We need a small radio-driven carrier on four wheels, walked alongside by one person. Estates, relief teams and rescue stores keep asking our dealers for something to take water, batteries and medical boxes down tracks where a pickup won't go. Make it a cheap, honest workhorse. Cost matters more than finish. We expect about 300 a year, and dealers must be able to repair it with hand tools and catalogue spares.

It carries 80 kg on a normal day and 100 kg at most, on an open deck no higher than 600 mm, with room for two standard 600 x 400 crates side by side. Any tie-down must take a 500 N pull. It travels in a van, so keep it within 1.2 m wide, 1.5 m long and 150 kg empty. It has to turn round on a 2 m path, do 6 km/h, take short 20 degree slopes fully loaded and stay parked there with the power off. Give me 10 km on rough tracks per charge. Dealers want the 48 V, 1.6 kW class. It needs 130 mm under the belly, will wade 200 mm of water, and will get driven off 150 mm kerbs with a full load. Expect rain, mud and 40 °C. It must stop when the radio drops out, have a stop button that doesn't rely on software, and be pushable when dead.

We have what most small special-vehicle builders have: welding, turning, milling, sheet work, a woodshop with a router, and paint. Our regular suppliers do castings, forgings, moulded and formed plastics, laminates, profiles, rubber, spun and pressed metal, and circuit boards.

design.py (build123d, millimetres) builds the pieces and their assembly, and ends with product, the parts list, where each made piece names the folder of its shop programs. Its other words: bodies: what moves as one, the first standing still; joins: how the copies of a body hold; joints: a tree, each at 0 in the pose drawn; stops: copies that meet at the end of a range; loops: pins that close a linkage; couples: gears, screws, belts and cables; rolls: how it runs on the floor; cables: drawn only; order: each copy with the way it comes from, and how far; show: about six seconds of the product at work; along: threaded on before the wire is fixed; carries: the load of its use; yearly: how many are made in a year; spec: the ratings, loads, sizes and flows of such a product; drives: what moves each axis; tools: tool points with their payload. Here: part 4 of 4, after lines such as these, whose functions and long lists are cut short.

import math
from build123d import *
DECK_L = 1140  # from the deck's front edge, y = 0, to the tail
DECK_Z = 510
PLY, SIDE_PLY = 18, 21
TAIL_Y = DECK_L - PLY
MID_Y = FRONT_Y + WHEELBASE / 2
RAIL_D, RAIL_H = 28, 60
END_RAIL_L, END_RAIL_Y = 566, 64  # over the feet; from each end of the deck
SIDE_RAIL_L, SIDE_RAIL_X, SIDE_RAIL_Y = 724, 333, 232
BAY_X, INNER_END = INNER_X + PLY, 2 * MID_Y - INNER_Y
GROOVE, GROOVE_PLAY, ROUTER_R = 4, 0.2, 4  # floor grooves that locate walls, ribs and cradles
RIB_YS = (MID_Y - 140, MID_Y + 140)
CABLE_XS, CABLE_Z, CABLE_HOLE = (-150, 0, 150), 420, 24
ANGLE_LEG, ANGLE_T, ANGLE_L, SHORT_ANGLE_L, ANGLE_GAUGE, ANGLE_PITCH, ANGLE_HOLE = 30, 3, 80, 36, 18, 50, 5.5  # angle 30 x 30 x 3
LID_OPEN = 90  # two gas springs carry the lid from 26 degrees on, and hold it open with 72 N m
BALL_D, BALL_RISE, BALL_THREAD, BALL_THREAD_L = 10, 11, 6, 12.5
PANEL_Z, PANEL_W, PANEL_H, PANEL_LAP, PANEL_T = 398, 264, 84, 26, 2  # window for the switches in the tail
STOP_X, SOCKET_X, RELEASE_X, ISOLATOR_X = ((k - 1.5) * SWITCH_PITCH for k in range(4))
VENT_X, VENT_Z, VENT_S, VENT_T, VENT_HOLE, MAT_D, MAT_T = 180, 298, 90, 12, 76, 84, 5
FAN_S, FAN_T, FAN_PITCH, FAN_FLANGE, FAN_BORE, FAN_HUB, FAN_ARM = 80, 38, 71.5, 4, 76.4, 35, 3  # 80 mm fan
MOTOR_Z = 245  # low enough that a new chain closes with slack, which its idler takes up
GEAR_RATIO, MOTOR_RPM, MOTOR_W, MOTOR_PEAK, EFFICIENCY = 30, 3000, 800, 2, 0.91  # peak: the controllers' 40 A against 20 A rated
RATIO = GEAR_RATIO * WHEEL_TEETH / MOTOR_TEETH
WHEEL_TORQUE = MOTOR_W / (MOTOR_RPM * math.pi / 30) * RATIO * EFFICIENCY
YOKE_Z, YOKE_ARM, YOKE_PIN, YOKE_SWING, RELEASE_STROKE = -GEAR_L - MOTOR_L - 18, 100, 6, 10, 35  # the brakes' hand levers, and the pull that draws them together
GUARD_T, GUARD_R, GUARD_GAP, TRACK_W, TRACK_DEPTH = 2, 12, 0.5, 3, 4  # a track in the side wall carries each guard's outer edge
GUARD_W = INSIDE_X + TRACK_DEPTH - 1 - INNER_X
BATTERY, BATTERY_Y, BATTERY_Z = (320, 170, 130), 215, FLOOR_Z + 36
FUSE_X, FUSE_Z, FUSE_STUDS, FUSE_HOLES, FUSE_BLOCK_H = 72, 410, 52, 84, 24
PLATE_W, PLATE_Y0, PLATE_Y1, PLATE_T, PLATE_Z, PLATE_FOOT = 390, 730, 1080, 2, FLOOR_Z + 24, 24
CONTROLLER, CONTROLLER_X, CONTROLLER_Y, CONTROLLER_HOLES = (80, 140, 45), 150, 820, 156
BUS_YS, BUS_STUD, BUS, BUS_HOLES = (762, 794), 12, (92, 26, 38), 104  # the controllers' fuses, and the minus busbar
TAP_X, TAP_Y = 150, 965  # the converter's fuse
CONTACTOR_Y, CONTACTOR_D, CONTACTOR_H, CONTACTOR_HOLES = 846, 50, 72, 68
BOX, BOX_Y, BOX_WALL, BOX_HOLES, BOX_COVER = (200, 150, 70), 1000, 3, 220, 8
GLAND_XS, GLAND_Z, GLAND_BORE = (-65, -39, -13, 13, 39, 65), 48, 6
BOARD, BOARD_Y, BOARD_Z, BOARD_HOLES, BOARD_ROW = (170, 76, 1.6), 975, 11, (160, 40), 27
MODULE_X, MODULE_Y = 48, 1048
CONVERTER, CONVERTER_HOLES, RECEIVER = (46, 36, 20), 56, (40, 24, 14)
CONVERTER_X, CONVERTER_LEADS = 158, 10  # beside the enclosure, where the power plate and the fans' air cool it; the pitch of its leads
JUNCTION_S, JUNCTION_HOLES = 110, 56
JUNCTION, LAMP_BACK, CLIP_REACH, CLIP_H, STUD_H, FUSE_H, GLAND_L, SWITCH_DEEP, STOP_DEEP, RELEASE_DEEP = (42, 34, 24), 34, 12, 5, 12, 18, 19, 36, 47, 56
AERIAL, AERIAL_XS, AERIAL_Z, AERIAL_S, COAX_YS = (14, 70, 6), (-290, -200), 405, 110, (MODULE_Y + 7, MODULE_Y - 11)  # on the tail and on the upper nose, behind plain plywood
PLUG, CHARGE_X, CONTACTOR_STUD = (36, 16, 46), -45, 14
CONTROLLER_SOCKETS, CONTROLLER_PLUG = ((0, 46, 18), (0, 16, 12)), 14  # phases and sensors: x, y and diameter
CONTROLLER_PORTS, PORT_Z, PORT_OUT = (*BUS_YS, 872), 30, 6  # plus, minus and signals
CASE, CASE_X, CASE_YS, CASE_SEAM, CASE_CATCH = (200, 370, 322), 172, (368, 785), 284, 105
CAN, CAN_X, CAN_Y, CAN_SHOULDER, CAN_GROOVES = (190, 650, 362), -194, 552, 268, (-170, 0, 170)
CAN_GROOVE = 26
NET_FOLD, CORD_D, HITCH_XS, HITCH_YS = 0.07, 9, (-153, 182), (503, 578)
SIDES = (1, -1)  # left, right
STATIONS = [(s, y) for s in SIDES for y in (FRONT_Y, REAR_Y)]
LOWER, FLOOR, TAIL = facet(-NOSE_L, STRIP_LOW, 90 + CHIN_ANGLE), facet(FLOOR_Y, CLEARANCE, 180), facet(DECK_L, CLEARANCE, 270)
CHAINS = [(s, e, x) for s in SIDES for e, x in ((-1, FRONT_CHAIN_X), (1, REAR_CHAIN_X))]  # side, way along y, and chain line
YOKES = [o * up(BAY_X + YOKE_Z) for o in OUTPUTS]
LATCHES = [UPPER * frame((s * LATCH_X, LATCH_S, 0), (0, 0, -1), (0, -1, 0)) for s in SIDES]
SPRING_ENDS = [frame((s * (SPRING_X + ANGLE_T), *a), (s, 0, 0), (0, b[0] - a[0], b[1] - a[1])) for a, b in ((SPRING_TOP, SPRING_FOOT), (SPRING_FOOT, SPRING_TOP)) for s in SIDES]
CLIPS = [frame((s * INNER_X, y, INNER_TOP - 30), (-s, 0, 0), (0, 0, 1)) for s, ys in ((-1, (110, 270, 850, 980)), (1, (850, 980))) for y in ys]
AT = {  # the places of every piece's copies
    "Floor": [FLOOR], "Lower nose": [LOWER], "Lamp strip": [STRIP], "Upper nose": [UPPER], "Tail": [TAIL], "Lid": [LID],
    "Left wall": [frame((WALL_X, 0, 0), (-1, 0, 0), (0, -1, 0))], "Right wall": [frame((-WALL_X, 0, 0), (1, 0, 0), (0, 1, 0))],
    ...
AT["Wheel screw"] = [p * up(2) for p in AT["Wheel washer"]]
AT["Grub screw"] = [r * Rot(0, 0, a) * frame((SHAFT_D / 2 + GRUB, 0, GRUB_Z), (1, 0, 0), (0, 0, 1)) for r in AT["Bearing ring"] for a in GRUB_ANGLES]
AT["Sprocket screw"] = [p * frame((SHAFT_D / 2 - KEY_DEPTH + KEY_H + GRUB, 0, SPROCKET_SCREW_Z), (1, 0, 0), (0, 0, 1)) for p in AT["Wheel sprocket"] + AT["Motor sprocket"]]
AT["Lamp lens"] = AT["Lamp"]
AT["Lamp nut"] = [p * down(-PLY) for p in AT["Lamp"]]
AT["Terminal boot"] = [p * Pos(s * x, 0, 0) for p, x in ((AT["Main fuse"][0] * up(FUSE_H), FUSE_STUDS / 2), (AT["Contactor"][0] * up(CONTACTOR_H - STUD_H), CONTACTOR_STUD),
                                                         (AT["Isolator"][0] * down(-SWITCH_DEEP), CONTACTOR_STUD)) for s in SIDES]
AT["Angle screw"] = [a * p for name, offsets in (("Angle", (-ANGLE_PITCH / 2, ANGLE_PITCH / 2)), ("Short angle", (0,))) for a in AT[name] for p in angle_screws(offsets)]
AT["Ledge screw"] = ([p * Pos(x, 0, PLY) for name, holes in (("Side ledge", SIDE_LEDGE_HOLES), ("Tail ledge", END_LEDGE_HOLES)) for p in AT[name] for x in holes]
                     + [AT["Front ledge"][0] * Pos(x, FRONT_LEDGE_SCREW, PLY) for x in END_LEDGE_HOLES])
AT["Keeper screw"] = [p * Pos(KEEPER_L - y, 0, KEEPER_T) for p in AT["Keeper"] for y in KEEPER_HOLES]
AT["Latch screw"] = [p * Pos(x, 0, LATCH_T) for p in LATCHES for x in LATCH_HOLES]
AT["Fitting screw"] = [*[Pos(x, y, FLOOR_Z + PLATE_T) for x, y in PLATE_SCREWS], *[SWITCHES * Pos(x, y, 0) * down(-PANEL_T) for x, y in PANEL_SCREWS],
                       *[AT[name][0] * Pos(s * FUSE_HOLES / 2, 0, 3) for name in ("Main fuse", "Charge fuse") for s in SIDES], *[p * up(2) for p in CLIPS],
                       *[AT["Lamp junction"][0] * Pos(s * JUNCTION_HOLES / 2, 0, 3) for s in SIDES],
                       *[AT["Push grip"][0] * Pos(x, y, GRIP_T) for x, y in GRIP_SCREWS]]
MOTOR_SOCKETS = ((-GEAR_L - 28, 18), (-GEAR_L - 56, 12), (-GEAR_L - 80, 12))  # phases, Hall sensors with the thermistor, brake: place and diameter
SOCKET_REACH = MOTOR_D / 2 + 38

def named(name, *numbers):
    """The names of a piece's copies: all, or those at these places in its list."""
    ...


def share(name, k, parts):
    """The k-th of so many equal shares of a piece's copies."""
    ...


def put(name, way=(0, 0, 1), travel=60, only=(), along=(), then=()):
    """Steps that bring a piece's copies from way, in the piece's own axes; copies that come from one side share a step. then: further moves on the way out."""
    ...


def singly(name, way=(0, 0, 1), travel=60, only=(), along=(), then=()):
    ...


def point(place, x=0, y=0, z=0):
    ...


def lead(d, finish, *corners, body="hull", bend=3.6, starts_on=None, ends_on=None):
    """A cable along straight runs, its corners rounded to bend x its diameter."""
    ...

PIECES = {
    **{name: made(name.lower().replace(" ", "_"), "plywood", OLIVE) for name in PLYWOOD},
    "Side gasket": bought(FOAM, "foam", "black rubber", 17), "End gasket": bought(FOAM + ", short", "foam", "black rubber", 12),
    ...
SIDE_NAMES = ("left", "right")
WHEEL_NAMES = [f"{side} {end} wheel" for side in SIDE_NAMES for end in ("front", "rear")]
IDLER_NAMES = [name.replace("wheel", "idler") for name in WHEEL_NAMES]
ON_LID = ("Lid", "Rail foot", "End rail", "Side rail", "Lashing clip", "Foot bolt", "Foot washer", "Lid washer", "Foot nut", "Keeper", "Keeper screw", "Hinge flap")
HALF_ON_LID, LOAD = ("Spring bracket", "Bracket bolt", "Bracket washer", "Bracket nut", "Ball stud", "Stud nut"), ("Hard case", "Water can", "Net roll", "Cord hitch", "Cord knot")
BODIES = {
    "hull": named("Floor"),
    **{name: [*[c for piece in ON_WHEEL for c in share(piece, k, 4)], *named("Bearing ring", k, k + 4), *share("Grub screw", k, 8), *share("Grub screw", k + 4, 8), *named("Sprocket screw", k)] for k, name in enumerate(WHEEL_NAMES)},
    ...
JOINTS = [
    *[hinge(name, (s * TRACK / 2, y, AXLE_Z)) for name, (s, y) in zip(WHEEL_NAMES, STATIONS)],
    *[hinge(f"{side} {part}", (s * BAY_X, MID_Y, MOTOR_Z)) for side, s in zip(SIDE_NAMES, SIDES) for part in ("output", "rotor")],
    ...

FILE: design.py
COUPLES = [couple for k, side in enumerate(SIDE_NAMES) for couple in (
    {"follows": f"{side} output", "drive": f"{side} front wheel", "between": [f"Motor sprocket-{2 * k + 1}", f"Wheel sprocket-{2 * k + 1}"], "belt": f"Chain-{2 * k + 1}"},
    {"follows": f"{side} rear wheel", "drive": f"{side} output", "between": [f"Wheel sprocket-{2 * k + 2}", f"Motor sprocket-{2 * k + 2}"], "belt": f"Chain-{2 * k + 2}"},
    *[{"follows": IDLER_NAMES[n], "drive": f"{side} output", "between": [f"Idler-{n + 1}", f"Motor sprocket-{n + 1}"], "belt": f"Chain-{n + 1}"} for n in (2 * k, 2 * k + 1)],
    {"follows": f"{side} rotor", "drive": f"{side} output", "ratio": GEAR_RATIO, "between": [f"Motor rotor-{k + 1}", f"Gearbox output-{k + 1}"], "unit": True})]
COUPLES += [{"follows": "left brake lever", "drive": "brake release", "ratio": YOKE_SWING / RELEASE_STROKE, "cable": True}, {"follows": "right brake lever", "drive": "left brake lever", "ratio": 1, "cable": True}]

WALLS, TUBES = ("Left wall-1", "Right wall-1"), named("End rail") + named("Side rail")
JOINS = [
    *[[wall, f"{panel}-1", "glue"] for wall in WALLS for panel in ("Floor", "Lower nose", "Lamp strip", "Upper nose", "Tail")],
    *[[f"{a}-1", f"{b}-1", "glue"] for a, b in (("Floor", "Lower nose"), ("Lower nose", "Lamp strip"), ("Lamp strip", "Upper nose"), ("Floor", "Tail"))],
    *[["Floor-1", c, "glue"] for name in ("Inner wall", "Rib", "Battery cradle") for c in named(name)],
    *[[rib, wall, "glue"] for rib in named("Rib") for wall in (*WALLS, *named("Inner wall"))],
    *[[a, b, "glue"] for a, b in zip(named("Side ledge") + named("Front ledge") + named("Tail ledge"), (*WALLS, "Upper nose-1", "Tail-1"))],
    *[[ledge, wall, "glue"] for ledge in ("Front ledge-1", "Tail ledge-1") for wall in WALLS], *[[c, "Tail ledge-1", "glue"] for c in named("Side ledge")],  # the glue fills the ledges' corners
    *[[a, b, "glue"] for a, b in zip(named("Side gasket") + named("End gasket"), named("Side ledge") + named("Front ledge") + named("Tail ledge"))],
    *[[a, b, "weld"] for a, b in zip(named("Hub boss"), named("Hub flange"))],  # MIG fillet all round, on the inboard side
    *[[a, b, "press"] for rim in ("Inner rim", "Outer rim") for a, b in zip(named("Tyre"), named(rim))],  # the wired beads, on their seats
    *[[c, f"Outer rim-{k // 4 + 1}", "weld"] for k, c in enumerate(named("Rim stud"))],  # by capacitor discharge, which leaves no mark on the face that shows
    *[[a, b, "press"] for a, b in zip(named("Shaft seal"), named("Shaft"))],
    *[[a, b, "snap"] for a, b in zip(named("Circlip"), named("Shaft"))],  # sprung into its groove
    *[[c, (*WALLS, *named("Inner wall"))[k // 4], "press"] for k, c in enumerate(named("Bearing sleeve"))],
    *[[c, f"Motor mount-{k // 4 + 1}", "press"] for k, c in enumerate(named("Mount nut"))],
    *[[c, "Floor-1", "press"] for c in named("Drain valve")],
    *[[c, ("Main fuse-1", "Contactor-1", "Isolator-1")[k // 2], "press"] for k, c in enumerate(named("Terminal boot"))],
    *[[a, b, "glue"] for a, b in zip(named("Aerial"), ("Tail-1", "Upper nose-1"))],
    *[[c, "Power plate-1", "press"] for c in named("Clinch nut")],
    *[[foot, TUBES[k // 2], "glue"] for k, foot in enumerate(named("Rail foot"))],  # epoxy in the sockets
    *[[c, held, "tie"] for c in named("Battery strap") for held in ("Battery-1", *named("Battery cradle"))],  # drawn tight by its cam buckle
    ["Battery plug-1", "Battery-1", "press"],  # held by its sprung contacts
    ["Receiver-1", "Enclosure-1", "glue"],  # double-sided foam tape
    ["Switch panel-1", "Tail-1", "glue"],  # polyurethane sealant, under its screws
    *[[c, "Lid-1", "rests"] for name in ("Hard case", "Water can", "Net roll") for c in named(name)],
    *[[c, TUBES[k // 2], "tie"] for k, c in enumerate(named("Cord hitch"))],
    *[[c, TUBES[2 + k // 2], "clamp"] for k, c in enumerate(named("Lashing clip"))],
    *[[a, b, "tie"] for a, b in zip(named("Cord knot"), named("Lashing clip"))],
]

BACK, FROM_X, BETWEEN = (0, 0, -1), (1, 0, 0), (0.7071, 0.7071, 0)
OUTER, INNER = range(4), range(4, 8)


def group(name, *steps, **way_in):
    """What is built on the bench, and then put in as one."""
    return [{"group": name, "steps": list(steps)}, {"put": [f"@{name}"], **way_in}]


def nose_steps(name, angle, numbers, screws, *fittings):
    """A nose panel gets its angles and fittings on the bench. Once it is in, the angles' other screws go into the side walls."""
    return [*group(name.lower(), {"put": named(name)}, *put(angle, BETWEEN, 10, numbers), *put("Angle screw", travel=22, only=screws[::2]), *fittings, path=put(name, BACK, then=[(0, -60, 0)])[0]["path"]),
            *put("Angle screw", travel=22, only=screws[1::2], then=[(0, 110, 0)])]


def shaft_steps(k):
    """The shaft goes in to its shoulder while the hull is still open inside; sprocket, spacer and circlip follow from its inner end."""
    one, (s, y) = (k,), STATIONS[k]
    inboard = {"from": [-s, 0, 0], "travel": 150}
    stack = [[*put("Sprocket key", FROM_X, 15, one), {"put": named("Wheel sprocket", k), **inboard}], [{"put": named("Sprocket spacer", k), **inboard}]]
    return [*group(f"{WHEEL_NAMES[k]} shaft", {"put": named("Shaft", k)}, *put("Shaft seal", BACK, 220, one), path=[[230 * s, 0, 0]]),
            *[step for part in (stack if y < MID_Y else stack[::-1]) for step in part], {"put": named("Circlip", k), **inboard}]


def inner_wall_steps(k):
    """With its plates, sleeves and bolts in, the wall is passed over the shafts' ends and dropped into its groove."""
    four = range(4 * k, 4 * k + 4)
    return group(f"{SIDE_NAMES[k]} inner wall", {"put": named("Inner wall", k)}, *put("Backing plate", only=(2 * k, 2 * k + 1)), *put("Bearing sleeve", travel=40, only=[8 + n for n in four]),
                 *put("Bearing washer", travel=10, only=[24 + n for n in four]), *put("Inner bearing bolt", travel=70, only=four), path=[[0, 0, GROOVE + 1], [-75 * SIDES[k], 0, 0], [0, 0, 360]])


def gearmotor_steps(k):
    one, two, four, side = (k,), (2 * k, 2 * k + 1), range(4 * k, 4 * k + 4), SIDE_NAMES[k]
    mount = group(f"{side} mount", {"put": named("Motor mount", k)}, *put("Mount nut", travel=10, only=four), path=[[90 * SIDES[k], 0, 0]])
    return group(f"{side} gearmotor", {"put": [f"{name}-{k + 1}" for name in ("Gearbox", "Gearbox output", "Motor stator", "Motor rotor", "Motor brake", "Brake lever")]}, *mount, *put("Gearbox screw", only=four),
                 *put("Motor key", FROM_X, 15, one), *singly("Motor sprocket", BACK, 80, two[::-1]), *put("Sprocket screw", travel=15, only=[4 + n for n in two]), path=[[0, 0, 320]])


def idler_steps(k):
    """Fork, draw bolt and idler are put together, and hung into the hanger from below."""
    one, e = (k,), CHAINS[k][1]
    return group(IDLER_NAMES[k], {"put": named("Idler fork", k)}, *put("Draw bolt", travel=120, only=one), *put("Jam nut", travel=115, only=one), {"put": named("Jam nut", k + 4), "from": [0, 0, 1], "travel": 45},
                 *put("Idler ring", (-1, 0, 0), 60, one, ("Idler",)), *put("Idler washer", (-1, 0, 0), 40, (2 * k, 2 * k + 1)), *put("Idler bolt", travel=60, only=one), *put("Idler nut", travel=25, only=one), path=[[0, 0, -38], [0, 55 * e, 0], [0, 0, 340]])


def wheel_steps(k):
    one, four, name, out = (k,), range(4 * k, 4 * k + 4), WHEEL_NAMES[k], [[120 * STATIONS[k][0], 0, 0]]
    outer = group(f"{name} outer rim", {"put": named("Outer rim", k)}, *put("Rim stud", travel=20, only=four), path=out)
    return [*group(f"{name} hub", {"put": named("Hub boss", k)}, *put("Hub flange", BACK, only=one), path=out),
            *group(name, {"put": named("Tyre", k)}, *put("Inner rim", travel=100, only=one), *outer, *put("Rim nut", travel=80, only=four), path=out)]


def rail_steps(k):
    clips = [step for n in (2 * k - 4, 2 * k - 3) if n >= 0 for step in [{"put": named("Lashing clip", n), "from": [0, 1 if n % 2 else -1, 0], "travel": 360}]]
    return group(f"rail {k + 1}", {"put": [TUBES[k]]}, *clips, *put("Rail foot", (-1, 0, 0), 30, (2 * k, 2 * k + 1)), path=[[0, 0, 40]])


def angle_steps(*numbers):
    """Angle connectors, and their four screws each."""
    return [*put("Angle", BETWEEN, 20, numbers), *put("Angle screw", travel=22, only=[4 * k + n for k in numbers for n in range(4)])]


def guard_steps(name, *moves):
    """Each guard is lowered beside the side wall, and pushed into its track; moves lead out of it, inward and up."""
    return [{"put": [c], "path": [[-math.copysign(inward, p.position.X), 0, rise] for inward, rise in moves]} for c, p in zip(named(name), AT[name])]


def bracket_steps(k):
    """The gas springs' brackets on the lid (0) or on the rib (1)."""
    four = range(4 * k, 4 * k + 4)
    return [*put("Spring bracket", (0, 1, 0), 30, (2 * k, 2 * k + 1)), *put("Bracket washer", travel=10, only=four), *put("Bracket bolt", travel=35, only=four), *put("Bracket nut", travel=12, only=four)]


def spring_steps(k):
    """A gas spring goes into its brackets at full length, while the hinged lid is held open."""
    lid = [*[c for piece in ON_LID if piece not in ("Keeper", "Keeper screw") for c in named(piece)], *share("Hinge screw", 1, 2), *[c for piece in HALF_ON_LID[:4] for c in share(piece, 0, 2)]]
    held_open = {"aside": {c: [0, 0, 400] for c in lid}}
    return [{"put": [f"Gas spring tube-{k + 1}", f"Gas spring rod-{k + 1}", *named("Ball stud", k, k + 2)], "path": [[15 * SIDES[k], 0, 0], [0, 0, 200]], **held_open},
            {**put("Stud nut", travel=14, only=(k, k + 2))[0], **held_open}]


def latch_steps(k):
    """The bail is hooked over the keeper, and the lever is swung over while the base is screwed down."""
    up_slope, off, swung = ([a - b for a, b in zip(point(LATCHES[k], *move), point(LATCHES[k]))] for move in ((9, 0, 0), (0, 0, 40), (70, 0, 38)))
    screws = put("Latch screw", travel=18, only=range(3 * k, 3 * k + 3))[0]
    return [{"put": [f"Latch {part}-{k + 1}" for part in ("base", "lever", "bail")], "path": [up_slope, off]}, {**screws, "aside": {f"Latch {part}-{k + 1}": swung for part in ("lever", "bail")}}]


ORDER = [
    # the hull
    {"put": named("Floor")}, *put("Drain valve", travel=25), *put("Left wall", BACK), *put("Right wall", BACK), *put("Tail", BACK), *put("Vent nut", travel=15), *put("Aerial", travel=15, only=(0,)), *angle_steps(*range(6), *range(18, 22)),
    *nose_steps("Lower nose", "Angle", (22, 23), range(88, 96), *put("Lamp junction", travel=30), *put("Fitting screw", travel=35, only=(18, 19))),
    *nose_steps("Lamp strip", "Short angle", (0, 1), range(120, 124), *singly("Lamp", along=("Lamp lens",)), *put("Lamp nut", travel=25)),
    *nose_steps("Upper nose", "Angle", (24, 25), range(96, 104), *put("Front ledge", travel=20), *put("Ledge screw", travel=36, only=range(11, 14)), *put("Aerial", travel=15, only=(1,))),
    # outer bearings and shafts
    *put("Seal plate"), *put("Bearing sleeve", travel=40, only=range(8)), *singly("Bearing housing", travel=45, only=OUTER, along=("Bearing ring",)), *put("Bearing washer", travel=10, only=range(16, 24)), *put("Outer bearing bolt", travel=70),
    *put("Bearing washer", travel=25, only=range(8)), *put("Bearing nut", travel=25, only=range(8)), *[step for k in range(4) for step in shaft_steps(k)], *put("Sprocket screw", travel=25, only=OUTER),
    # inner walls with their bearings, and ribs
    *inner_wall_steps(0), *inner_wall_steps(1), *angle_steps(6, 7, 8, 9), *singly("Bearing housing", travel=50, only=INNER, along=("Bearing ring",)),
    *put("Bearing washer", travel=25, only=range(8, 16)), *put("Bearing nut", travel=25, only=range(8, 16)), *put("Grub screw", travel=20),
    *put("Rib", (0, 1, 0), 220), *angle_steps(10, 11, *range(14, 18), *range(26, 30)), *put("Heat shield", travel=20), *put("Air baffle", travel=20), *put("Baffle screw", travel=20),
    *put("Idler hanger", FROM_X, 20), *put("Hanger bolt", travel=40), *put("Hanger washer", travel=15), *put("Hanger nut", travel=15),
    # drives
    *gearmotor_steps(0), *gearmotor_steps(1), *put("Mount washer", travel=10), *put("Mount bolt", travel=40), *[step for k in range(4) for step in idler_steps(k)], *put("Draw nut", travel=25),
    *[{"put": [c], "in_place": "opened"} for c in named("Chain")], *guard_steps("Motor guard", (ANGLE_LEG + 10, 0), (0, 20), (GUARD_W, 0), (0, 330)),
    *guard_steps("Chain guard", (TRACK_DEPTH + 1, 0), (0, 330)), *put("Guard screw", travel=25), *bracket_steps(1),
    # electrics
    *put("Battery cradle", (0, 1, 0), 40), *angle_steps(12, 13), *put("Cable clip"), *put("Main fuse"), *put("Charge fuse"), *put("Grommet", travel=30), *put("Switch panel", BACK), *put("Fitting screw", travel=35, only=range(4, 18)),
    *group("power plate", {"put": named("Power plate")}, *put("Clinch nut", travel=10), *put("Controller"), *put("Controller fuses"), *put("Busbar"), *put("Contactor"), *put("Converter fuse"), *put("Converter"), *put("Enclosure"),
           *put("Plate screw", travel=20), *put("Gland", travel=12), *put("Mixer board", travel=80), *put("Receiver", travel=80), *put("Board screw", travel=15),
           *put("Enclosure cover"), *put("Cover screw", travel=25), path=[[0, 0, 60], [0, 6, 0], [0, 0, 300]]),
    *put("Fitting screw", travel=35, only=range(4)), *put("Filter mat"), *put("Vent"), *put("Vent screw", travel=45), *put("Fan frame", BACK, 30, along=("Fan rotor",)), *put("Fan screw", travel=55),
    *put("Stop button", along=("Stop head",)), *put("Isolator", travel=70, along=("Isolator knob",)), *put("Charge socket"), *put("Release guide", travel=70, along=("Release handle",)),
    *put("Stop nut"), *put("Isolator nut"), *put("Socket nut"), *put("Release nut"), *put("Push grip"), *put("Fitting screw", travel=35, only=range(20, 24)), *put("Terminal boot", travel=20),
    *put("Battery", travel=320), *[{"put": [c], "in_place": "threaded"} for c in named("Battery strap")], *put("Battery plug"),
    # wheels
    *put("Hub key", FROM_X, 20), *[step for k in range(4) for step in wheel_steps(k)], *put("End washer"), *put("End screw"), *put("Wheel washer"), *put("Wheel screw"),
    # ledges and lid
    {"put": named("Tail ledge"), "from": [0, 0, 1], "travel": 40}, {"put": named("Side ledge"), "from": [0, 0, 1], "travel": 40}, *put("Ledge screw", travel=38, only=range(11)), *put("Side gasket"), *put("End gasket"),
    *group("lid", {"put": named("Lid")}, *[step for k in range(4) for step in rail_steps(k)], *put("Foot washer", travel=80), *put("Foot bolt", travel=90), *put("Lid washer"), *put("Foot nut"), *bracket_steps(0), path=[[0, 0, 60]]),
    *singly("Hinge leaf", (0, 0.7071, 0.7071), along=("Hinge flap",)), *put("Hinge screw", travel=20), *spring_steps(0), *spring_steps(1), *put("Keeper"), *put("Keeper screw"), *latch_steps(0), *latch_steps(1),
    # the load
    *put("Hard case"), *put("Water can"), *put("Net roll", travel=420), *[{"put": [c], "in_place": "tied"} for c in named("Cord hitch") + named("Cord knot")],
]

# Supply rails
#   48 V, 80 A peak: battery > plug > 100 A fuse > isolator > feed stud of the converter's fuse > contactor > controller fuses, and minus busbar > plug, all 10 mm2. Every stud has a boot or a cover.
#   Charging, 5 A: socket > 10 A fuse > battery, 2 x 1.5 mm2.
#   12 V, 4 A of the converter's 5: it is fed through its 3 A fuse, which sits on the main lead, and from the minus busbar, and supplies mixer board (J9) and fans.
#   5 V, 60 mA: regulator on the mixer board, for its processor and the receiver.
# Loads
#   Left and right motor: each its own controller, limited to 40 A, fed by 6 mm2 through its own 40 A fuse; phases 3 x 4 mm2.
#   Hall sensors and winding thermistor: 6 x 0.25 mm2 to the controller, which cuts the current back from 110 C.
#   Controllers: mixer board J1 (right) and J6 (left). Speed, direction and stop go out; ready and status (speed, current, volts, temperature) come back.
#   Brakes, 12 V 0.8 A each: J2 (right) and J5 (left), lifted only while both controllers are ready. Lamps, 12 V 0.75 A: J3, behind a 1.1 A fuse, by the junction block. Contactor coil, 12 V 0.4 A: J4.
#   Stop button: J8, in the 12 V feed of contactor coil and brakes, so that it cuts both drives and drops both brakes.
#   Receiver: J7; it sends the status back to the operator. Its two aerials stand high at the tail and in the nose.
#   Fans, 12 V 0.6 A each: straight from the converter, so that they run while the isolator is on.
RED, BLACK, GREY, CORD = "red rubber", "black rubber", "grey rubber", "#5f7a55 fabric"
MAIN, FEED, PHASES, SIGNAL, COAX, WIRE = 6.5, 5.3, 10, 4, 3, 2.5
PLUG_Y, PLUG_Z = BATTERY_Y + 30, BATTERY_Z + BATTERY[2] + PLUG[2]
FUSE_Y, SWITCH_Y, STOP_Y = RIB_YS[0] - PLY / 2 - FUSE_H - STUD_H, TAIL_Y - SWITCH_DEEP, TAIL_Y - STOP_DEEP
CHARGE_FUSE_Y, FUSE_IN, FUSE_OUT = RIB_YS[0] - PLY / 2 - FUSE_BLOCK_H, FUSE_X - FUSE_STUDS / 2, FUSE_X + FUSE_STUDS / 2
TAP_IN, TAP_OUT, TAP_Z = TAP_Y - FUSE_STUDS / 2, TAP_Y + FUSE_STUDS / 2, PLATE_Z + FUSE_BLOCK_H
BEFORE_RIBS, BEHIND_RIBS = RIB_YS[0] - 40, RIB_YS[1] + 40
BUS_Z, RELAY_Z, GLAND_LEVEL, PAD_Z, SOCKET_Y = PLATE_Z + BUS[2], PLATE_Z + CONTACTOR_H, PLATE_Z + GLAND_Z, PLATE_Z + BOARD_Z + BOARD[2], MID_Y + SOCKET_REACH
PORT_X, PORT_LEVEL, PLUG_LEVEL = CONTROLLER_X - CONTROLLER[0] / 2 - PORT_OUT, PLATE_Z + PORT_Z, PLATE_Z + CONTROLLER[2] + CONTROLLER_PLUG
PHASE_X, HALL_X, BRAKE_X = (BAY_X + z for z, d in MOTOR_SOCKETS)
PHASE_Y, HALL_Y = (CONTROLLER_Y + y for x, y, d in CONTROLLER_SOCKETS)
CONVERTER_Z, RECEIVER_Z = PLATE_Z + CONVERTER[2], PLATE_Z + BOX_WALL + RECEIVER[2]
FAN_LEAD_X, FAN_LEAD_Z = (v - (FAN_S / 2 - 0.2) * math.cos(math.pi / 4) for v in (VENT_X, VENT_Z))


def from_board(x, row=-1):
    """Up from a socket of the mixer board, to the level of the glands."""
    return (x, BOARD_Y + row * BOARD_ROW, PAD_Z), (x, BOARD_Y + row * BOARD_ROW, GLAND_LEVEL)


def clipped(k, before, after, lift=0):
    """Along an inner wall, through its k-th clip and the next, from the rear one forward."""
    (x, rear, z), (x, front, z) = (point(p, CLIP_REACH + lift, 0, CLIP_H) for p in (CLIPS[k + 1], CLIPS[k]))
    return (x, rear + before, z), (x, front - after, z)


def from_receiver(k):
    return (-MODULE_X - 12, COAX_YS[k], RECEIVER_Z), (-MODULE_X - 12, COAX_YS[k], GLAND_LEVEL), (-140, COAX_YS[k], GLAND_LEVEL)

WIRING = [
    lead(MAIN, RED, (9, PLUG_Y, PLUG_Z), (9, PLUG_Y, FUSE_Z), (FUSE_IN, FUSE_Y - 40, FUSE_Z), (FUSE_IN, FUSE_Y, FUSE_Z)),
    lead(MAIN, RED, (ISOLATOR_X + CONTACTOR_STUD, SWITCH_Y - STUD_H, PANEL_Z), (ISOLATOR_X + CONTACTOR_STUD, SWITCH_Y - 56, PANEL_Z), *clipped(4, 50, 40), (CABLE_XS[2] + 4, BEHIND_RIBS + 15, CABLE_Z),
         (CABLE_XS[2] + 4, FUSE_Y - 34, CABLE_Z), (FUSE_OUT, FUSE_Y - 34, FUSE_Z), (FUSE_OUT, FUSE_Y, FUSE_Z)),
    lead(MAIN, RED, (ISOLATOR_X - CONTACTOR_STUD, SWITCH_Y - STUD_H, PANEL_Z), (ISOLATOR_X - CONTACTOR_STUD, SWITCH_Y - 56, PANEL_Z), (TAP_X + 5, TAP_IN, 320), (TAP_X + 5, TAP_IN, TAP_Z)),
    lead(MAIN, RED, (TAP_X - 5, TAP_IN, TAP_Z), (TAP_X - 5, TAP_IN, 300), (CONTACTOR_STUD, CONTACTOR_Y, 300), (CONTACTOR_STUD, CONTACTOR_Y, RELAY_Z)),
    lead(MAIN, RED, (-CONTACTOR_STUD, CONTACTOR_Y, RELAY_Z), (-CONTACTOR_STUD, CONTACTOR_Y, 300), (-BUS_STUD, BUS_YS[0], 300), (-BUS_STUD, BUS_YS[0], BUS_Z)),
    lead(MAIN, BLACK, (-9, PLUG_Y, PLUG_Z), (-9, PLUG_Y, CABLE_Z), (0, BEFORE_RIBS, CABLE_Z), (0, BEHIND_RIBS, CABLE_Z), (BUS_STUD, BUS_YS[1], 340), (BUS_STUD, BUS_YS[1], BUS_Z)),
    lead(5, BLACK, (SOCKET_X, SWITCH_Y, PANEL_Z), (SOCKET_X, 1025, PANEL_Z), *clipped(2, 45, 40), (CABLE_XS[0] + 3, BEHIND_RIBS + 15, CABLE_Z + 5), (CABLE_XS[0] + 3, CHARGE_FUSE_Y - 30, CABLE_Z + 5),
         (-FUSE_OUT, CHARGE_FUSE_Y - 30, FUSE_Z), (-FUSE_OUT, CHARGE_FUSE_Y, FUSE_Z)),
    lead(5, BLACK, (-FUSE_IN, CHARGE_FUSE_Y, FUSE_Z), (-FUSE_IN, CHARGE_FUSE_Y - 40, FUSE_Z), (CHARGE_X, PLUG_Y, FUSE_Z), (CHARGE_X, PLUG_Y, BATTERY_Z + BATTERY[2] + 18)),
    *[cable for s in SIDES for cable in (
        *[lead(FEED, colour, (s * BUS[0] / 2, y, PORT_LEVEL), (s * PORT_X, y, PORT_LEVEL)) for colour, y in zip((RED, BLACK), BUS_YS)],
        lead(PHASES, BLACK, (s * PHASE_X, SOCKET_Y, MOTOR_Z), (s * PHASE_X, BEHIND_RIBS - 15, MOTOR_Z), (s * CONTROLLER_X, PHASE_Y - 75, 294), (s * CONTROLLER_X, PHASE_Y, 294), (s * CONTROLLER_X, PHASE_Y, PLUG_LEVEL)),
        lead(5, GREY, (s * HALL_X, SOCKET_Y, MOTOR_Z), (s * HALL_X, BEHIND_RIBS - 15, MOTOR_Z), (s * HALL_X, HALL_Y - 55, 272), (s * CONTROLLER_X, HALL_Y, 272), (s * CONTROLLER_X, HALL_Y, PLUG_LEVEL)),
        lead(SIGNAL, BLACK, *from_board(s * GLAND_XS[4]), (s * GLAND_XS[4], 885, GLAND_LEVEL), (s * BRAKE_X, BEHIND_RIBS, MOTOR_Z), (s * BRAKE_X, SOCKET_Y, MOTOR_Z)),
        lead(5, GREY, *from_board(s * GLAND_XS[5]), (s * GLAND_XS[5], CONTROLLER_PORTS[2], GLAND_LEVEL), (s * PORT_X, CONTROLLER_PORTS[2], PORT_LEVEL)))],
    lead(SIGNAL, BLACK, *from_board(GLAND_XS[3]), (GLAND_XS[3], CONTACTOR_Y + CONTACTOR_D / 2 + 5, GLAND_LEVEL)),
    lead(SIGNAL, BLACK, *from_board(GLAND_XS[2]), (GLAND_XS[2], 886, GLAND_LEVEL), (GLAND_XS[2], 886, 320), (CABLE_XS[0] + 3, BEHIND_RIBS + 10, CABLE_Z - 5), (CABLE_XS[0] + 3, BEFORE_RIBS + 10, CABLE_Z - 5),
         *clipped(0, 30, 35, -1.5), point(LOWER, 0, JUNCTION_S, PLY + 70), point(LOWER, 0, JUNCTION_S, PLY + JUNCTION[2])),
    *[lead(SIGNAL, BLACK, point(LOWER, 12 * k, JUNCTION_S - JUNCTION[1] / 2, PLY + 12), point(LOWER, 12 * k, JUNCTION_S - 42, PLY + 12), point(lamp, z=-LAMP_BACK - 28), point(lamp, z=-LAMP_BACK)) for k, lamp in zip((-1, 0, 1), AT["Lamp"])],
    lead(SIGNAL, BLACK, *from_board(0, 1), (0, TAIL_Y - 11, GLAND_LEVEL), (0, TAIL_Y - 11, 290), (STOP_X, STOP_Y - 32, 330), (STOP_X, STOP_Y - 32, PANEL_Z), (STOP_X, STOP_Y, PANEL_Z)),
    lead(WIRE, BLACK, (3 * BUS_STUD, BUS_YS[1], BUS_Z), (3 * BUS_STUD, BUS_YS[1], 275), (112, 915, 275), (TAP_X - 7, TAP_OUT - 4, 260), (TAP_X - 7, TAP_OUT - 4, TAP_Z)),
    lead(5, BLACK, (TAP_X, TAP_OUT, TAP_Z), (TAP_X, TAP_OUT, GLAND_LEVEL), (TAP_X, MODULE_Y - CONVERTER_LEADS, GLAND_LEVEL), (TAP_X, MODULE_Y - CONVERTER_LEADS, CONVERTER_Z), bend=3.2),
    lead(3.5, BLACK, (TAP_X, MODULE_Y + CONVERTER_LEADS, CONVERTER_Z), (TAP_X, MODULE_Y + CONVERTER_LEADS, GLAND_LEVEL),
         *[(FAN_LEAD_X - FAN_LEAD_Z + GLAND_LEVEL, y, GLAND_LEVEL) for y in (PLATE_Y1, TAIL_Y - 13)], (FAN_LEAD_X, TAIL_Y - 13, FAN_LEAD_Z)),
    lead(3.5, BLACK, *[(s * (FAN_LEAD_X - off), TAIL_Y - 26, FAN_LEAD_Z - off) for s in SIDES for off in (0, 10)[::s]]),
    lead(SIGNAL, RED, *from_board(MODULE_X, 1), (MODULE_X, MODULE_Y, GLAND_LEVEL), (TAP_X, MODULE_Y, GLAND_LEVEL), (TAP_X, MODULE_Y, CONVERTER_Z)),
    lead(SIGNAL, GREY, *from_board(-MODULE_X, 1), (-MODULE_X, MODULE_Y, GLAND_LEVEL), (-MODULE_X, MODULE_Y, RECEIVER_Z)),
    lead(COAX, GREY, *from_receiver(0), (-225, 1072, GLAND_LEVEL), (AERIAL_XS[0], 1090, 270), point(AT["Aerial"][0], z=32), point(AT["Aerial"][0], z=AERIAL[2]), bend=5),
    lead(COAX, GREY, *from_receiver(1), (-185, 960, 300), (-185, 790, 340), (CABLE_XS[0] - 5, BEHIND_RIBS - 5, CABLE_Z - 2), (CABLE_XS[0] - 5, BEFORE_RIBS + 10, CABLE_Z - 2),
         *clipped(0, 30, 35, 2), point(AT["Aerial"][1], z=40), point(AT["Aerial"][1], z=AERIAL[2]), bend=5),
]
# The Bowden's sheath ends on the left brake's lever, and its wire goes on to the right one's, so that one pull draws both in.
BOWDEN_X, YOKE_TIPS = CABLE_XS[2] - 5, [point(p, YOKE_ARM) for p in YOKES]
BOWDEN = [lead(5, BLACK, (RELEASE_X, TAIL_Y - RELEASE_DEEP, PANEL_Z), (RELEASE_X, 1000, PANEL_Z), (BOWDEN_X, BEHIND_RIBS + 30, CABLE_Z), (BOWDEN_X, RIB_YS[1] - 30, CABLE_Z), (BOWDEN_X, *YOKE_TIPS[0][1:]),
               point(YOKES[0], YOKE_ARM, 0, 2), bend=10, starts_on="brake release", ends_on="left brake lever"),
          lead(2, "stainless steel", *YOKE_TIPS, starts_on="left brake lever", ends_on="right brake lever")]
KNOT_Z, CASE_TOP, CAN_TOP, CASE_LIP = DECK_Z + RAIL_H + RAIL_D / 2 + CORD_D, DECK_Z + CASE[2] + CORD_D, DECK_Z + CAN[2] + CORD_D / 2, DECK_Z + CASE_SEAM + 12
CASE_FRONT, CASE_BACK, CASE_SIDE = CASE_YS[0] - CASE[1] / 2 - 20, CASE_YS[1] + CASE[1] / 2 + 20, CASE_X + CASE[0] / 2 + 25
CAN_FRONT, CAN_BACK, CAN_SIDE, CAN_SADDLE = CAN_Y - CAN[1] / 2, CAN_Y + CAN[1] / 2, CAN_X - CAN[0] / 2, CAN_TOP - CAN_GROOVE + 3
CATCH_YS = [y - CASE_CATCH for y in CASE_YS]


def cord(*corners):
    return lead(CORD_D, CORD, *corners, body="lid", bend=3.2)


def over_the_load(y, groove, beside, hitch):
    """From the cases' side over the net and through one of the can's grooves to the far rail."""
    far_y = CAN_Y + CAN_GROOVES[groove] + beside
    return ((CASE_SIDE, y, CASE_LIP), (CASE_SIDE - 32, y, CASE_TOP), (CASE_X - 80, (4 * y + far_y) / 5, CASE_TOP + 2), (-22, (y + far_y) / 2, CAN_TOP - 10),
            (CAN_X + 70, far_y, CAN_SADDLE), (CAN_SIDE - 8, far_y, CAN_SADDLE), (-SIDE_RAIL_X, HITCH_YS[hitch], KNOT_Z))


LASHING = [
    *[cord((HITCH_XS[1] + dx, END_RAIL_Y, KNOT_Z), (x, CASE_FRONT, CASE_LIP), (x, CASE_FRONT + 30, CASE_TOP), (x, CAN_Y, CASE_TOP + CORD_D), (x + 10, CASE_BACK - 30, CASE_TOP), (x + 10, CASE_BACK, CASE_LIP),
           (HITCH_XS[1] + dx, DECK_L - END_RAIL_Y, KNOT_Z)) for dx, x in ((-4, 132), (5, 176))],
    *[cord((HITCH_XS[0] + dx, END_RAIL_Y, KNOT_Z), (x, CAN_FRONT + 1, CAN_TOP), (x - 25, CAN_BACK - 1, CAN_TOP), (HITCH_XS[0] + dx, DECK_L - END_RAIL_Y, KNOT_Z)) for dx, x in ((-5, -168), (0, -150), (5, -128))],
    *[cord((SIDE_RAIL_X, HITCH_YS[k], KNOT_Z), *over_the_load(y, 1, beside, k)) for k, (y, beside) in enumerate(((440, -5), (500, 5)))],
    *[cord((CASE_SIDE - 2, y + beside, CASE_LIP - 45), *over_the_load(y + beside, 2 * k, beside, k)) for k, y in enumerate(CATCH_YS) for beside in (-5, 5)],
    cord((HITCH_XS[1] - 8, END_RAIL_Y, KNOT_Z), (62, 125, 745), (-40, 225, 856), (-150, 420, CAN_TOP + CORD_D), (CAN_SIDE - 4, 470, CAN_TOP), (-SIDE_RAIL_X, HITCH_YS[0], KNOT_Z)),
    cord((HITCH_XS[0] + 8, END_RAIL_Y, KNOT_Z), (-92, 88, 700), (20, 150, 790), (66, 230, CASE_TOP + 4), (100, 530, CASE_TOP + 4), (CASE_SIDE - 32, 577, CASE_TOP), (SIDE_RAIL_X, HITCH_YS[1], KNOT_Z)),
]

product = {
    "name": "Plywood cargo UGV",
    "yearly": 300,
    "pieces": PIECES,
    "bodies": BODIES,
    "joins": JOINS,
    "joints": JOINTS,
    "couples": COUPLES,
    "loops": [{"between": [f"{side} spring rod", "hull"], "at": point(p, z=BALL_RISE), "axis": [1, 0, 0]} for side, p in zip(SIDE_NAMES, SPRING_ENDS[2:])],
    "stops": [{"joint": "lid", "at": 0, "between": ["Lid-1", "Rib-1"]}, {"joint": "lid", "at": LID_OPEN, "between": ["Gas spring rod-1", "Gas spring tube-1"]},
              *[{"joint": "brake release", "at": end, "between": ["Release handle-1", "Release guide-1"]} for end in (0, RELEASE_STROKE)]],
    "drives": [{"joint": f"{side} front wheel", "by": [f"Motor stator-{k + 1}", f"Motor rotor-{k + 1}"], "rated": round(WHEEL_TORQUE), "peak": round(MOTOR_PEAK * WHEEL_TORQUE), "speed": round(6 * MOTOR_RPM / RATIO), "brake": True}
               for k, side in enumerate(SIDE_NAMES)],
    "tools": [{"on": "Lid-1", "at": [0, DECK_L / 2, DECK_Z], "payload_kg": 100}],  # the most that it takes; 80 in service
    "rolls": {"along": [0, -1, 0], "wheels": [[name, f"Tyre-{k + 1}"] for k, name in enumerate(WHEEL_NAMES)]},
    "carries": [{"on": ["Lid-1"], "newtons": 1000}],
    "cables": WIRING + BOWDEN + LASHING,
    "order": ORDER,
    "show": [{"light": True, "seconds": 0.5}, {"move": {"roll": 2100}, "seconds": 3}, {"move": {"roll": 0}, "seconds": 3}],
    "spec": {"grams": 116000,
             "volts": 48, "watts": 1600,
             "loads": [{"on": "Side rail-1", "newtons": 500, "way": [-0.4, 0, 0.9], "at": [SIDE_RAIL_X, HITCH_YS[1], DECK_Z + RAIL_H]}]},  # a lashing
}
